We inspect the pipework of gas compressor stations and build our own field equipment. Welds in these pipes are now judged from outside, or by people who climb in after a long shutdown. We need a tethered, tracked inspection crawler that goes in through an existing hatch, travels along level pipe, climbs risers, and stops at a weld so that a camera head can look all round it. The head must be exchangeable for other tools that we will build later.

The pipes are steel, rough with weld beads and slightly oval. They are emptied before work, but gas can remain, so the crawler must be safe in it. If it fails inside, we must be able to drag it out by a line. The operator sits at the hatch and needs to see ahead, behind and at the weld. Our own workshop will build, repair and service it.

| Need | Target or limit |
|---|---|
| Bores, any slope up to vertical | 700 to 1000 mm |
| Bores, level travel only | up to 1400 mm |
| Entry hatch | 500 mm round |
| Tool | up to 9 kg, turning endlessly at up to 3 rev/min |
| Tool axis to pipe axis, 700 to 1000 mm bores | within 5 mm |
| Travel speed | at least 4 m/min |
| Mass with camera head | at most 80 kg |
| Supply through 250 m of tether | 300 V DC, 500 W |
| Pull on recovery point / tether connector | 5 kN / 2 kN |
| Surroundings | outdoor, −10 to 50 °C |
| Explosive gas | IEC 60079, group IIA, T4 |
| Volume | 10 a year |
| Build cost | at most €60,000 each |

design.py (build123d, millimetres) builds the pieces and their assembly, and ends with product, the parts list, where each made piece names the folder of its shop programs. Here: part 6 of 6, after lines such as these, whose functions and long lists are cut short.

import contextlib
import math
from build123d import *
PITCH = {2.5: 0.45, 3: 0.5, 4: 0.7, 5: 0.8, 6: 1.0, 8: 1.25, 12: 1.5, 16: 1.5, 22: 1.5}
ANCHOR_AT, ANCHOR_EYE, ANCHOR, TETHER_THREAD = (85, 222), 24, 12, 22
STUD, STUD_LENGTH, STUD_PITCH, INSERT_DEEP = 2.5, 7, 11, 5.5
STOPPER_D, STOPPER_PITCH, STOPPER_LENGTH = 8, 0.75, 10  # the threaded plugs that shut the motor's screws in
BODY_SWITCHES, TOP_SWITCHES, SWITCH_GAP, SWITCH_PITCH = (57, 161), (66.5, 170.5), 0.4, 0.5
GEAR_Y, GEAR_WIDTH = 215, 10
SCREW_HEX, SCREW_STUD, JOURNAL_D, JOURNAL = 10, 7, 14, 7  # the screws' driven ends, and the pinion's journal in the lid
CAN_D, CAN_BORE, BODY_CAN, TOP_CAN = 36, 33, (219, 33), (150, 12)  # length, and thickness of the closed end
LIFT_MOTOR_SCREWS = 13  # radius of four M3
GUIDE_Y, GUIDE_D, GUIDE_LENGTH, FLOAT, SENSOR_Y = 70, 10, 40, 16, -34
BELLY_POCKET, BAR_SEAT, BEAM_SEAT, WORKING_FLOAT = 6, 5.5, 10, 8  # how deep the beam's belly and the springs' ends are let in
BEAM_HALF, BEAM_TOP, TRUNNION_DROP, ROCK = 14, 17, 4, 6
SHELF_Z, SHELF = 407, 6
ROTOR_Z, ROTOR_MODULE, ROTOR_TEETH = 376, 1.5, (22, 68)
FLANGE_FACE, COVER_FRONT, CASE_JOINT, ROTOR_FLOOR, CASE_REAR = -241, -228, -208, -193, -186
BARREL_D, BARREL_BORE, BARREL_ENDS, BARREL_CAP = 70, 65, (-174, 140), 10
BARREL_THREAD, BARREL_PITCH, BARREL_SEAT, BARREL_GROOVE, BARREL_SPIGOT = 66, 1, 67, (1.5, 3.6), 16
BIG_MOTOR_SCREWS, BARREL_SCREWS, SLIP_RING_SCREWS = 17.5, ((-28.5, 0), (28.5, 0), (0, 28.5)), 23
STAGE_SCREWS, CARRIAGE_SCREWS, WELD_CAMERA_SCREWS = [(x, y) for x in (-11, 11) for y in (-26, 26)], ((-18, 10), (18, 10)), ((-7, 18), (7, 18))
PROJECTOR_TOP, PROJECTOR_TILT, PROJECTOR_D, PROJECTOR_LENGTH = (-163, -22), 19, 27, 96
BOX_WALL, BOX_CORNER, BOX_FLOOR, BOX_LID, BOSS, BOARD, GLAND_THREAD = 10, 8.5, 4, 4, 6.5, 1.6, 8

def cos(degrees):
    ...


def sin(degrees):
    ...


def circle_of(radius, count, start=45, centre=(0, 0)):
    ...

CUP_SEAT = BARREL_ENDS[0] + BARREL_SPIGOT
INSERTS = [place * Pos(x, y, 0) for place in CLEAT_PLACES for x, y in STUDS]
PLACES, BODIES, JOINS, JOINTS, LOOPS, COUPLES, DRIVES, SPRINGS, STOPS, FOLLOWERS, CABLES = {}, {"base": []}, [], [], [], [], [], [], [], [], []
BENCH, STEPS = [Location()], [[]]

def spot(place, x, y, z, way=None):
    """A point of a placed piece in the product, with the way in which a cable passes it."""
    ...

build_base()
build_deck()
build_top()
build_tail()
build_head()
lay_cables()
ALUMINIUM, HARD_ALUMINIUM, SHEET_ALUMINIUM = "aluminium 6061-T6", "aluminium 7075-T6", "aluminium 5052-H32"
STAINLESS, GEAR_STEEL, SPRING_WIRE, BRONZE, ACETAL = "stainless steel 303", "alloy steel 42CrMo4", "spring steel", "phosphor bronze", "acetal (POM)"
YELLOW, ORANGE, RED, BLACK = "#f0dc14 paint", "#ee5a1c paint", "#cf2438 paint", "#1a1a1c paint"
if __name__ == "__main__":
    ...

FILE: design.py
    PALE, WHITE, CREAM, BRIGHT, STEEL = "#d2d4d6 paint", "#eeeeea paint", "#d4d2c2 paint", "aluminium", "stainless steel"
    HARD_COAT = "hard anodised aluminium"
    TRACK_MOTOR = "brushless servo motor 48 V 100 W with planetary gearhead 42 mm 81:1, 12.8 N m at its output, shaft with two flats, built-in encoder, winding thermistor, and brake 0.4 N m"
    ROTOR_MOTOR = "brushless servo motor 48 V 40 W with planetary gearhead 42 mm 353:1, 7.5 N m at its output, shaft 10x33, encoder, and brake 0.1 N m"
    LIFT_MOTOR = "brushless servo motor 48 V 90 W, 0.11 N m at 8000 rpm, with planetary gearhead 32 mm 103:1, 8 N m, shaft 8x30, Hall sensors and encoder"
    LEAD_SCREW = "lead screw set Tr16x4, right and left hand, tempered, with two round bronze nuts timed to its middle"
    FIXED_BEARING = "double-row angular contact ball bearing 3201-2RS, 12x32x15.9, C 10.1 kN, C0 5.6 kN"
    FORCE_SENSOR = "sprung linear potentiometer M8, 18 mm stroke"
    GAS_SPRING = "gas spring 6/18, 47 mm stroke, 60 N, M16x1.5 nose"
    ENCODER = "absolute hollow-shaft encoder 40 mm, bore 20 with a flat"
    SLIP_RING = "capsule slip ring, 12 ways of 2 A with a video line"
    TETHER_POLES = "400 V 10 A with earth, a data pair and three 75 ohm coaxial video contacts"
    FOCUS_STAGE = "linear actuator stage, 12 mm stroke, 50 N, with 24 V 2 W motor, self-locking screw and encoder"
    NECK_THREAD = {"male": True, "d": 22, "pitch": 1.5, "from": [PROJECTOR_TOP[0], 0, PROJECTOR_TOP[1]], "to": [PROJECTOR_TOP[0] + 8 * sin(PROJECTOR_TILT), 0, PROJECTOR_TOP[1] - 8 * cos(PROJECTOR_TILT)]}
    BARREL_THREADS = [{"male": False, "d": BARREL_THREAD, "pitch": BARREL_PITCH, "from": [0, 0, z + 4.5 * s], "to": [0, 0, z + (BARREL_SPIGOT + 2) * s]} for z, s in ((0, 1), (BARREL_ENDS[1] - BARREL_ENDS[0], -1))]
    BELT_THREADS = [{"male": False, "d": STUD, "pitch": PITCH[STUD], "from": spot(place, 0, 0, 0), "to": spot(place, 0, 0, -INSERT_DEEP)} for place in INSERTS]

    def made(folder, material, finish, **more):
        return {"folder": folder, "material": material, "finish": finish, **more}

    def bought(name, finish, grams, **more):
        return {"bought": name, "finish": finish, "grams": grams, **more}

    def sockets(size, points, z, length):
        return [{"male": False, "d": size, "pitch": PITCH[size], "from": [x, y, z], "to": [x, y, z + length]} for x, y in points]

    def stud(size, z, length, fine=0):
        return [{"male": True, "d": size, "pitch": fine or PITCH[size], "from": [0, 0, z], "to": [0, 0, z + length]}]

    product = {
        "name": "Tracked pipeline inspection crawler",
        "yearly": 10,
        "pieces": {
            "Base plate": made("base_plate", ALUMINIUM, YELLOW),
            "Base tray": made("base_tray", SHEET_ALUMINIUM, YELLOW),
            "Bulkhead": made("bulkhead", ALUMINIUM, BLACK),
            "Cable hook": made("cable_hook", ALUMINIUM, YELLOW),
            "Guide post": made("guide_post", "hardened shaft steel", "chrome"),
            "Post foot": made("post_foot", ALUMINIUM, BLACK),
            "Post spring": made("post_spring", SPRING_WIRE, STEEL),
            "Spring seat": made("spring_seat", BRONZE, "bronze"),
            "Tether anchor": made("tether_anchor", "stainless steel 304", STEEL),
            "Tow eye": made("tow_eye", "stainless steel 304", STEEL),
            "Track core": made("track_core", ALUMINIUM, BLACK),
            "Bevel case": made("bevel_case", ALUMINIUM, "black anodised aluminium"),
            "Flame sleeve": made("flame_sleeve", BRONZE, "bronze"),
            "Motor seat": made("motor_seat", ALUMINIUM, BRIGHT),
            "Track gland plate": made("track_gland_plate", ALUMINIUM, BLACK),
            "Track cover plate": made("track_cover_plate", ALUMINIUM, BLACK),
            "Hub cover": made("hub_cover", ALUMINIUM, BLACK),
            "Belt skid": made("belt_skid", ACETAL, "white plastic"),
            "Drive pulley": made("drive_pulley", HARD_ALUMINIUM, HARD_COAT),
            "Drive shaft": made("drive_shaft", STAINLESS, STEEL),
            "Idler": made("idler", ALUMINIUM, HARD_COAT),
            "Idler axle": made("idler_axle", STAINLESS, STEEL),
            "Cleat": made("cleat", BRONZE, "bronze"),
            "Guard fork": made("guard_fork", ALUMINIUM, BRIGHT),
            "Guard roller": made("guard_roller", ALUMINIUM, BRIGHT),
            "Shoulder roller": made("shoulder_roller", ALUMINIUM, BRIGHT),
            "Screw bracket": made("screw_bracket", ALUMINIUM, YELLOW),
            "Middle bracket": made("middle_bracket", ALUMINIUM, YELLOW),
            "Rear bracket": made("rear_bracket", ALUMINIUM, YELLOW),
            "Bracket cap": made("bracket_cap", "stainless steel 304", STEEL),
            "Open bracket cap": made("open_bracket_cap", ALUMINIUM, YELLOW),
            "Rail": made("rail", "stainless steel 304", "blackened steel"),
            "Nut block": made("nut_block", HARD_ALUMINIUM, ORANGE),
            "Nut shoe": made("nut_shoe", HARD_ALUMINIUM, HARD_COAT),
            "Nut keeper": made("nut_keeper", "stainless steel 304", "blackened steel"),
            "Body link": made("body_link", ALUMINIUM, ORANGE),
            "Lower link": made("lower_link", ALUMINIUM, ORANGE),
            "Upper link": made("upper_link", ALUMINIUM, ORANGE),
            "Foot pin": made("foot_pin", STAINLESS, STEEL),
            "Pivot pin": made("pivot_pin", STAINLESS, "blackened steel"),
            "Short pivot pin": made("short_pivot_pin", STAINLESS, STEEL),
            "Pivot cap": made("pivot_cap", STAINLESS, "blackened steel"),
            "Slot roller": made("slot_roller", BRONZE, "bronze"),
            "Body lift cheek": made("body_lift_cheek", HARD_ALUMINIUM, ORANGE),
            "Top lift cheek": made("top_lift_cheek", HARD_ALUMINIUM, ORANGE),
            "Top bar": made("top_bar", ALUMINIUM, ORANGE),
            "Lift lug": made("lift_lug", ALUMINIUM, ORANGE),
            "Plug bracket": made("plug_bracket", ALUMINIUM, ORANGE),
            "Data plate": made("data_plate", "stainless steel 304", STEEL),
            "Track spring": made("track_spring", SPRING_WIRE, STEEL),
            "Rocker beam": made("rocker_beam", ALUMINIUM, ORANGE),
            "Trunnion": made("trunnion", STAINLESS, STEEL),
            "Body gear case": made("body_gear_case", ALUMINIUM, PALE),
            "Body gear lid": made("body_gear_lid", ALUMINIUM, PALE),
            "Top gear case": made("top_gear_case", ALUMINIUM, PALE),
            "Top gear lid": made("top_gear_lid", ALUMINIUM, PALE),
            "Body motor can": made("body_motor_can", ALUMINIUM, PALE, threads=sockets(12, [(0, 0)], BODY_CAN[0], -BODY_CAN[1])),
            "Top motor can": made("top_motor_can", ALUMINIUM, PALE),
            "Can plug": made("can_plug", ALUMINIUM, PALE, threads=stud(12, -2.5, -9.5)),
            "Motor plate": made("motor_plate", STAINLESS, STEEL),
            "Lift motor sleeve": made("lift_motor_sleeve", BRONZE, "bronze"),
            "Screw wheel": made("screw_wheel", GEAR_STEEL, "blackened steel"),
            "Lift pinion": made("lift_pinion", GEAR_STEEL, "blackened steel"),
            "Idler gear": made("idler_gear", GEAR_STEEL, "blackened steel"),
            "Deck": made("deck", ALUMINIUM, YELLOW),
            "Web": made("web", ALUMINIUM, YELLOW),
            "Shelf": made("shelf", ALUMINIUM, YELLOW),
            "Front upright": made("front_upright", ALUMINIUM, YELLOW),
            "Flank upright": made("flank_upright", ALUMINIUM, YELLOW),
            "Post sleeve": made("post_sleeve", GEAR_STEEL, "zinc steel"),
            "Shoulder arm": made("shoulder_arm", ALUMINIUM, WHITE),
            "Cable band": made("cable_band", "stainless steel 304", "black paint"),
            "Pedestal": made("pedestal", ALUMINIUM, PALE),
            "Rotor gear case": made("rotor_gear_case", ALUMINIUM, CREAM),
            "Rotor cover": made("rotor_cover", ALUMINIUM, CREAM),
            "Rotor housing": made("rotor_housing", ALUMINIUM, YELLOW),
            "Rotor housing lid": made("rotor_housing_lid", ALUMINIUM, YELLOW),
            "Rotor shaft": made("rotor_shaft", STAINLESS, STEEL),
            "Rotor shaft sleeve": made("rotor_shaft_sleeve", BRONZE, "bronze"),
            "Rotor wheel": made("rotor_wheel", GEAR_STEEL, "blackened steel"),
            "Rotor pinion": made("rotor_pinion", GEAR_STEEL, "blackened steel"),
            "Rotor motor sleeve": made("rotor_motor_sleeve", BRONZE, "bronze"),
            "Motor cup": made("motor_cup", ALUMINIUM, BRIGHT),
            "Barrel flange": made("barrel_flange", ALUMINIUM, CREAM, threads=stud(BARREL_THREAD, CUP_SEAT - CASE_REAR, BARREL_GROOVE[1] - BARREL_SPIGOT, BARREL_PITCH)),
            "Barrel": made("barrel", "stainless steel 304", STEEL, threads=BARREL_THREADS),
            "Barrel cap": made("barrel_cap", ALUMINIUM, BRIGHT, threads=stud(BARREL_THREAD, -BARREL_SPIGOT, BARREL_SPIGOT - BARREL_GROOVE[1], BARREL_PITCH)),
            "Board carrier": made("board_carrier", SHEET_ALUMINIUM, BRIGHT),
            "Barrel stay": made("barrel_stay", ALUMINIUM, YELLOW),
            "Module adapter": made("module_adapter", STAINLESS, STEEL),
            "Head body": made("head_body", ALUMINIUM, BLACK),
            "Head front cover": made("head_front_cover", ALUMINIUM, BLACK),
            "Head side cover": made("head_side_cover", ALUMINIUM, BLACK),
            "Turret": made("turret", ALUMINIUM, BLACK),
            "Window ring": made("window_ring", ALUMINIUM, BLACK),
            "Camera saddle": made("camera_saddle", ALUMINIUM, BLACK),
            "Laser box": made("laser_box", ALUMINIUM, BLACK),
            "Laser box lid": made("laser_box_lid", ALUMINIUM, BLACK),
            "Head hood": made("head_hood", ALUMINIUM, BLACK),
            "Projector arm": made("projector_arm", ALUMINIUM, BRIGHT),
            "Projector clamp": made("projector_clamp", ALUMINIUM, BLACK),
            "Projector tube": made("projector_tube", ALUMINIUM, BLACK),
            "Base box": made("base_box", ALUMINIUM, PALE),
            "Base box lid": made("base_box_lid", ALUMINIUM, PALE),
            "Flank box": made("flank_box", ALUMINIUM, PALE),
            "Flank box lid": made("flank_box_lid", ALUMINIUM, PALE),
            "Tail box": made("tail_box", ALUMINIUM, PALE),
            "Tail box lid": made("tail_box_lid", ALUMINIUM, PALE),
            "Camera box": made("camera_box", ALUMINIUM, RED),
            "Camera lid": made("camera_lid", ALUMINIUM, RED),
            "Lamp bezel": made("lamp_bezel", ALUMINIUM, BLACK),
            "Camera bezel": made("camera_bezel", ALUMINIUM, BLACK),
            "Drive board": made("drive_board", "FR4", "green plastic"),
            "Junction board": made("junction_board", "FR4", "green plastic"),
            "Controller board": made("controller_board", "FR4", "green plastic"),
            "Head board": made("head_board", "FR4", "green plastic"),
            "Lamp board": made("lamp_board", "FR4", "green plastic"),
            "Ring lamp board": made("ring_lamp_board", "FR4", "green plastic"),
            "Keel cheek": made("keel_cheek", HARD_ALUMINIUM, ORANGE),
            "Keel": made("keel", HARD_ALUMINIUM, ORANGE),
            "Trunnion plate": made("trunnion_plate", HARD_ALUMINIUM, BLACK),
            "Lens holder": made("lens_holder", ALUMINIUM, BLACK),
            "Track belt": bought("toothed belt 50 T10/880, steel cords, nylon faced, teeth left off the middle 33 mm, with 24 welded ribs, each with four moulded-in brass inserts M2.5", "#2f5596 plastic", 230, material="TPU", threads=BELT_THREADS),
            "Cleat stud": bought("screw-in grip stud M2.5x7, hardened stainless, with thread lock", STEEL, 0.4, material="stainless steel 420", threads=stud(STUD, 0, -STUD_LENGTH)),
            "Wear strip": bought("self-adhesive wear strip, polished stainless, 8.5x0.5", STEEL, 8.5, material="stainless steel 304"),
            "Shoe sole": bought("plain bearing strip 50x0.5, bronze faced with PTFE", "bronze", 11, material=BRONZE),
            "Track gearmotor": bought(TRACK_MOTOR, "blackened steel", 1050, threads=sockets(4, circle_of(BIG_MOTOR_SCREWS, 4), 0, -10)),
            "Track gearmotor shaft": bought(TRACK_MOTOR, STEEL, 19),
            "Rotor gearmotor": bought(ROTOR_MOTOR, "blackened steel", 1000, threads=sockets(4, circle_of(BIG_MOTOR_SCREWS, 4), 0, -10)),
            "Rotor gearmotor shaft": bought(ROTOR_MOTOR, STEEL, 26),
            "Lift gearmotor": bought(LIFT_MOTOR, "blackened steel", 470, threads=sockets(3, circle_of(LIFT_MOTOR_SCREWS, 4), 0, -8)),
            "Lift gearmotor rotor": bought(LIFT_MOTOR, STEEL, 28),
            "Lift gearmotor shaft": bought(LIFT_MOTOR, STEEL, 15),
            "Bevel pinion": bought("bevel pinion shaft, module 1.5, 16 teeth, hardened, shank 15 ground h6, blind bore 10 with two flats", STEEL, 70, material="case-hardening steel 16MnCr5"),
            "Bevel wheel": bought("bevel gear, module 1.5, 40 teeth, hardened, hexagon bore 16", STEEL, 140, material="case-hardening steel 16MnCr5"),
            "Needle bearing": bought("drawn cup needle bearing HK1512, 15x21x12", STEEL, 11, material="bearing steel 100Cr6"),
            "Sealed needle bearing": bought("drawn cup needle bearing HK1514-RS, 15x21x14", STEEL, 12, material="bearing steel 100Cr6"),
            "Shaft lip seal": bought("shaft seal 22x28x4 FKM", "black rubber", 2, material="rubber FKM"),
            "Wheel seal": bought("oiled felt sealing ring 57.5x62x2", "grey felt", 0.3, material="felt"),
            "Rotor lip seal": bought("shaft seal 45x55x4 FKM", "black rubber", 6, material="rubber FKM"),
            "Barrel O-ring": {"bought": "ORING 64x1.5", "material": "rubber FKM"},
            "Can O-ring": {"bought": "ORING 35.5x1.5", "material": "rubber FKM"},
            "Rotor housing O-ring": {"bought": "ORING 51.5x1.5", "material": "rubber FKM"},
            "Head O-ring": {"bought": "ORING 75.5x1.5", "material": "rubber FKM"},
            "Head neck O-ring": {"bought": "ORING 23.5x1.5", "material": "rubber FKM"},
            "Head front O-ring": bought("O-ring 60x1.5 FKM", "black rubber", 0.6, material="rubber FKM"),
            "Head side O-ring": bought("O-ring 71x1.5 FKM", "black rubber", 0.7, material="rubber FKM"),
            "Side box O-ring": bought("O-ring 133x1.5 FKM", "black rubber", 1.4, material="rubber FKM"),
            "Track O-ring": bought("O-ring 160x1.5 FKM", "black rubber", 1.7, material="rubber FKM"),
            "Base box O-ring": bought("O-ring 92x1.5 FKM", "black rubber", 1.0, material="rubber FKM"),
            "Flank box O-ring": bought("O-ring 222x1.5 FKM", "black rubber", 2.3, material="rubber FKM"),
            "Tail box O-ring": bought("O-ring 158x1.5 FKM", "black rubber", 1.7, material="rubber FKM"),
            "Camera box O-ring": bought("O-ring 127x1.5 FKM", "black rubber", 1.3, material="rubber FKM"),
            "Lead screw": bought(LEAD_SCREW, STEEL, 510, material="stainless steel 420", threads=stud(8, GEAR_Y + GEAR_WIDTH - 0.2, SCREW_STUD)),
            "Lead nut": bought(LEAD_SCREW, "bronze", 115, material=BRONZE),
            "Key 5x5x10": bought("parallel key DIN 6885 A 5x5x10", STEEL, 2, material="steel C45"),
            "Key 3x3x14": bought("parallel key DIN 6885 A 3x3x14", STEEL, 1, material="steel C45"),
            "Pivot bush": bought("flanged plain bush 12x14x12, bronze and PTFE", "bronze", 5, material=BRONZE),
            "Roller bush": bought("plain bush 8x10x18, bronze and PTFE", "bronze", 4, material=BRONZE),
            "Idler bush": bought("plain bush 8x10x15, bronze and PTFE", "bronze", 3, material=BRONZE),
            "Pinion bush": bought("plain bush 14x16x6, bronze and PTFE", "bronze", 2, material=BRONZE),
            "Rotor pinion bush": bought("plain bush 18x20x6, bronze and PTFE", "bronze", 3, material=BRONZE),
            "Foot bush": bought("plain bush 12x14x4.5, bronze and PTFE", "bronze", 1.5, material=BRONZE),
            "Guide bush": bought("plain bush 10x12x7, bronze and PTFE", "bronze", 2, material=BRONZE),
            "Post bush": bought("plain bush 18x20x20, bronze and PTFE", "bronze", 9, material=BRONZE),
            "Large washer M8": bought("heavy washer DIN 7349 8.4x21x4, stainless", STEEL, 9, material="stainless steel 304"),
            "Washer M8": {"bought": "ISO7089 M8", "finish": STEEL},
            "Thin nut M8 with thread lock": {"bought": "ISO4035 M8", "finish": STEEL},
            "Board spacer": bought("round spacer 3.2x6x3, aluminium", BRIGHT, 0.2, material=ALUMINIUM),
            "Shoulder screw": bought("low-head shoulder screw 10x40 M8, head 15x2.5, stainless, with thread lock", STEEL, 33, material="stainless steel 304", threads=stud(8, -GUIDE_LENGTH, -13)),
            "Lock nut": bought("lock nut DIN 981 KM6, M30x1.5, with thread lock", STEEL, 43, material="steel C45", threads=[{"male": False, "d": 30, "pitch": 1.5, "from": [0, 0, 0], "to": [0, 0, 7]}]),
            "Stopping plug": bought("threaded stopping plug M8x0.75x10, hexagon socket, stainless, with thread lock", STEEL, 3, material="stainless steel 304", threads=stud(STOPPER_D, 0, -STOPPER_LENGTH, STOPPER_PITCH)),
            "Gland M12": bought("Ex d barrier cable gland M12x1.5, for one cable of 3 to 6.5 mm, stainless", STEEL, 25, material="stainless steel 316", threads=stud(12, 0, -8)),
            "Gland M16": bought("Ex d barrier cable gland M16x1.5, for one cable of 4 to 8.5 mm, stainless", STEEL, 40, material="stainless steel 316", threads=stud(16, 0, -8)),
            "Cable grip": bought("strain relief cable gland M12x1.5, for 3 to 6.5 mm", "black plastic", 4, material="PA6", threads=stud(12, 0, -8)),
            "Angle plug": bought("Ex d keyed elbow connector M16x1.5, 6 poles, 60 V 4 A, with its socket", STEEL, 110, threads=stud(16, 0, -8)),
            "Tether plug": bought(f"Ex d keyed elbow connector M22x1.5, {TETHER_POLES}, with its socket", STEEL, 190, threads=stud(TETHER_THREAD, 0, -8)),
            "Sensor plug": bought("keyed M8 connector, 3 poles, with its panel socket", STEEL, 14, threads=stud(8, 0, -8)),
            "Tether connector": bought(f"Ex d keyed tether inlet connector M22x1.5, {TETHER_POLES}", STEEL, 120, threads=stud(TETHER_THREAD, 0, -ANCHOR)),
            "Cable bush 10x16": bought("insulating cable bush 10x12x16", "white plastic", 0.6, material="PA6"),
            "Earth lug": bought("ring terminal M3 for 1.5 mm2, tinned", "zinc steel", 0.8, material="copper"),
            "Breather": bought("Ex d breather vent M12x1.5", "black plastic", 25, threads=stud(12, 0, -GLAND_THREAD)),

            "End switch": bought("encapsulated inductive proximity switch M5x0.5, 3 wires, NPN open collector, 5 V, 1.5 mm (0.7 on aluminium), with thread lock", STEEL, 4, threads=stud(5, 0, 20, SWITCH_PITCH)),
            "Force sensor": bought(FORCE_SENSOR, STEEL, 10, threads=stud(8, 0, -20)),
            "Force sensor rod": bought(FORCE_SENSOR, STEEL, 2),
            "Gas spring": bought(GAS_SPRING, YELLOW, 80, threads=stud(16, 0, SHELF)),
            "Gas spring rod": bought(GAS_SPRING, "chrome", 17),
            "Rotor encoder": bought(ENCODER, "black plastic", 14),
            "Rotor encoder hub": bought(ENCODER, STEEL, 10),
            "Slip ring": bought(SLIP_RING, "black plastic", 70),
            "Slip ring rotor": bought(SLIP_RING, BRIGHT, 10),
            "Focus stage": bought(FOCUS_STAGE, BRIGHT, 85),
            "Focus carriage": bought(FOCUS_STAGE, STEEL, 25, threads=sockets(3, CARRIAGE_SCREWS, -20, 8)),
            "Weld camera": bought("machine vision camera with coaxial HD video output, 24 V 3 W", "dark grey paint", 70),
            "Weld lens": bought("lens 50 mm f/4 in a 28 mm barrel", "black plastic", 45),
            "Module socket": bought("Ex d blind-mating socket, 6 poles of 2 A potted in a 12 mm stainless shell, floating contacts", STEEL, 16),
            "Module plug": bought("Ex d blind-mating plug, 6 poles of 2 A potted in a 12 mm stainless shell", STEEL, 19),
            "Fuse holder": bought("covered fuse holder with fuse 6.3x32, T 3.15 A, 500 V DC", "black plastic", 12),
            "Brake resistor": bought("thick-film braking resistor TO-247, 56 ohms, insulated, rated for 100 watts on a heat sink", "black plastic", 4),
            "Drive camera": bought("board camera with M12 lens and coaxial video output, 24 V 1.5 W", "black plastic", 25),
            "Line laser": bought("line laser module 660 nm, 5 V 0.5 W", "brass", 55),
            "Gooseneck": bought("stainless gooseneck conduit 11 x 550 with potted Ex d end fittings", "chrome", 260, material="stainless steel 304", threads=[NECK_THREAD]),
            "Lamp reflector": bought("LED reflector 18 mm", "chrome", 1, material="PC"),
            "Lamp window": bought("toughened glass disc 45x6", "clear", 24, material="glass"),
            "Camera window": bought("toughened glass disc 32x4", "clear", 8, material="glass"),
            "Head window": bought("toughened glass disc 54x6", "clear", 34, material="glass"),
            "Projector window": bought("toughened glass disc 20.3x3", "clear", 2, material="glass"),
            "Drive converter": bought("DC/DC converter, half brick, 300 V to 48 V, 600 W", "black plastic", 110),
            "Service converter": bought("DC/DC converter, half brick, 300 V to 24 V, 150 W", "black plastic", 100),
            "Bearing 3201 inner ring": bought(FIXED_BEARING, STEEL, 17, material="bearing steel 100Cr6"),
            "Bearing 3201 outer ring": bought(FIXED_BEARING, STEEL, 41, material="bearing steel 100Cr6"),
            "Bearing 6001 inner ring": {"bought": "BEARING 6001"},
            "Bearing 6001 outer ring": {"bought": "BEARING 6001"},
            "Bearing 6002 inner ring": {"bought": "BEARING 6002"},
            "Bearing 6002 outer ring": {"bought": "BEARING 6002"},
            "Bearing 6005 inner ring": {"bought": "BEARING 6005"},
            "Bearing 6005 outer ring": {"bought": "BEARING 6005"},
            "Bearing 6008 inner ring": bought("ball bearing 6008-2RS, 40x68x15", STEEL, 65, material="bearing steel 100Cr6"),
            "Bearing 6008 outer ring": bought("ball bearing 6008-2RS, 40x68x15", STEEL, 125, material="bearing steel 100Cr6"),
            "Bearing 6900 inner ring": {"bought": "BEARING 6900"},
            "Bearing 6900 outer ring": {"bought": "BEARING 6900"},
            "Dowel 4x10": {"bought": "ISO2338 4x10", "finish": STEEL},
            "Dowel 5x16": {"bought": "ISO2338 5x16", "finish": STEEL},
            "Dowel 5x32": {"bought": "ISO2338 5x32", "finish": STEEL},
            "Dowel 8x30": {"bought": "ISO2338 8x30", "finish": STEEL},
            "Dowel 8x32": {"bought": "ISO2338 8x32", "finish": STEEL},
            "Dowel 10x35": {"bought": "ISO2338 10x35", "finish": STEEL},
            "Dowel 10x45": {"bought": "ISO2338 10x45", "finish": STEEL},
            "Dowel 10x55": {"bought": "ISO2338 10x55", "finish": STEEL},
            "Cone set screw M5x12 with thread lock": bought("set screw ISO 4027 M5x12, cone point, stainless", STEEL, 1.3, material="stainless steel 304", threads=stud(5, 0, -10)),
            "Button screw M3x6": {"bought": "ISO7380 M3x6", "finish": STEEL},
            "Button screw M3x8": {"bought": "ISO7380 M3x8", "finish": STEEL},
            "Button screw M3x8 with thread lock": {"bought": "ISO7380 M3x8", "finish": STEEL},
            "Button screw M3x12": {"bought": "ISO7380 M3x12", "finish": STEEL},
            "Button screw M5x16": {"bought": "ISO7380 M5x16", "finish": STEEL},
            "Button screw M5x30": {"bought": "ISO7380 M5x30", "finish": STEEL},
            "Cap screw M3x8": {"bought": "ISO4762 M3x8", "finish": STEEL},
            "Cap screw M3x10": {"bought": "ISO4762 M3x10", "finish": STEEL},
            "Cap screw M3x10 with thread lock": {"bought": "ISO4762 M3x10", "finish": STEEL},
            "Cap screw M3x14": {"bought": "ISO4762 M3x14", "finish": STEEL},
            "Cap screw M3x20 with thread lock": {"bought": "ISO4762 M3x20", "finish": STEEL},
            "Cap screw M3x30": {"bought": "ISO4762 M3x30", "finish": STEEL},
            "Cap screw M4x10": {"bought": "ISO4762 M4x10", "finish": STEEL},
            "Cap screw M4x12": {"bought": "ISO4762 M4x12", "finish": STEEL},
            "Cap screw M4x16": {"bought": "ISO4762 M4x16", "finish": STEEL},
            "Cap screw M4x30 with thread lock": {"bought": "ISO4762 M4x30", "finish": STEEL},
            "Cap screw M4x40 with thread lock": {"bought": "ISO4762 M4x40", "finish": STEEL},
            "Cap screw M5x16": {"bought": "ISO4762 M5x16", "finish": STEEL},
            "Cap screw M5x20": {"bought": "ISO4762 M5x20", "finish": STEEL},
            "Cap screw M5x25": {"bought": "ISO4762 M5x25", "finish": STEEL},
            "Cap screw M5x80": {"bought": "ISO4762 M5x80", "finish": STEEL},
            "Cap screw M5x85": {"bought": "ISO4762 M5x85", "finish": STEEL},
            "Cap screw M6x12 with thread lock": {"bought": "ISO4762 M6x12", "finish": STEEL},
            "Cap screw M6x16": {"bought": "ISO4762 M6x16", "finish": STEEL},
            "Cap screw M8x20 with thread lock": {"bought": "ISO4762 M8x20", "finish": STEEL},
            "Set screw M4x6 with thread lock": {"bought": "ISO4026 M4x6", "finish": STEEL},
            "Set screw M5x6 with thread lock": {"bought": "ISO4026 M5x6", "finish": STEEL},
            "Set screw M6x10 with thread lock": {"bought": "ISO4026 M6x10", "finish": STEEL},
            "Sunk screw M3x6 with thread lock": {"bought": "ISO10642 M3x6", "finish": STEEL},
            "Sunk screw M3x8": {"bought": "ISO10642 M3x8", "finish": STEEL},
            "Sunk screw M3x8 with thread lock": {"bought": "ISO10642 M3x8", "finish": STEEL},
            "Sunk screw M3x10": {"bought": "ISO10642 M3x10", "finish": STEEL},
            "Sunk screw M3x10 with thread lock": {"bought": "ISO10642 M3x10", "finish": STEEL},
            "Sunk screw M3x12": {"bought": "ISO10642 M3x12", "finish": STEEL},
            "Sunk screw M3x16": {"bought": "ISO10642 M3x16", "finish": STEEL},
            "Sunk screw M3x20": {"bought": "ISO10642 M3x20", "finish": STEEL},
            "Sunk screw M4x12": {"bought": "ISO10642 M4x12", "finish": STEEL},
            "Sunk screw M4x12 with thread lock": {"bought": "ISO10642 M4x12", "finish": STEEL},
            "Sunk screw M4x16": {"bought": "ISO10642 M4x16", "finish": STEEL},
            "Sunk screw M4x16 with thread lock": {"bought": "ISO10642 M4x16", "finish": STEEL},
            "Sunk screw M4x20": {"bought": "ISO10642 M4x20", "finish": STEEL},
            "Sunk screw M4x30 with thread lock": {"bought": "ISO10642 M4x30", "finish": STEEL},
            "Sunk screw M5x16": {"bought": "ISO10642 M5x16", "finish": STEEL},
            "Sunk screw M5x20": {"bought": "ISO10642 M5x20", "finish": STEEL},
            "Sunk screw M5x25": {"bought": "ISO10642 M5x25", "finish": STEEL},
        },
        "bodies": BODIES,
        "joins": JOINS,
        "joints": JOINTS,
        "loops": LOOPS,
        "couples": COUPLES,
        "followers": FOLLOWERS,
        "springs": SPRINGS,
        "stops": STOPS,
        "drives": DRIVES,
        "tools": [{"on": "Rotor shaft-1", "at": [0, FLANGE_FACE, ROTOR_Z], "payload_kg": 9}],
        # Rails. 300 V DC, 2 A: from the reel through the tether and a 3.15 A fuse to both converters in the earthed flank box; the stop button on the
        #   operator's desk cuts it, which drops all drives and sets the brakes. The lifts hold by their screws.
        # 48 V, 12.5 A: drive converter, 12 A fuse on the controller board, then 1.5 mm2 with RS-485 to the junction board in the tail box. From there each drive
        #   has its own socket, 4 A fuse and 0.5 mm2 cable. Above 52 V the controller switches in the braking resistor (48 W; sinking in a riser gives back 35).
        # 24 V, 6 A: service converter, 2 A fuse, to the cameras and the head.
        # Drive board-1 (base box): body lift motor 2.3 A (3.4 peak), its Hall sensors and encoder, and two end switches.
        # Drive board-2, -3, -5 (in the tracks): track motor 2.5 A (3.4 peak), brake, encoder and, on the first end-switch input, its thermistor.
        # Drive board-4 (barrel): rotor motor 1.1 A, brake and encoder.
        # Drive board-6 (tail box): top lift motor 2.3 A (3.4 peak), its Hall sensors and encoder, two end switches, and the rear lamps on the brake output.
        # Controller board: front lamps, both cameras, force sensor (along the right scissor, behind a resistive Ex i barrier), rotor encoder and slip ring; each of the three cameras has a coaxial line in the tether.
        # Head board (behind the slip ring): weld camera, focus motor with its encoder, ring lamp 0.1 A, and the line laser through the gooseneck.
        "cables": CABLES,
        "order": STEPS[0],
        "show": [
            {"move": {"right track": 360, "left track": 360, "top track": 360}, "seconds": 1.2},
            {"move": {"body lift": 92}, "seconds": 1},
            {"move": {"top lift": 251}, "seconds": 1.2},
            {"move": {"right float": -WORKING_FLOAT, "track rock": ROCK}, "seconds": 0.3},
            {"light": True, "seconds": 0.2},
            {"move": {"head rotor": 360, "focus": 5}, "seconds": 2, "steady": True},
            {"move": {"right float": 0, "track rock": 0}, "seconds": 0.2},
            {"move": {"top lift": -45, "body lift": -75}, "seconds": 1.4},
        ],
        "spec": {"grams": 60000, "volts": 300, "watts": 500, "use": "outdoor", "celsius": [-10, 50],
                 "loads": [{"on": "Tether connector-1", "newtons": 2000, "way": [0, 1, 0]}, {"on": "Tow eye-1", "newtons": 5000, "way": [0, 1, 0]}, {"on": "Track core-3", "newtons": 1400, "way": [0, 0, -1]}]},
    }
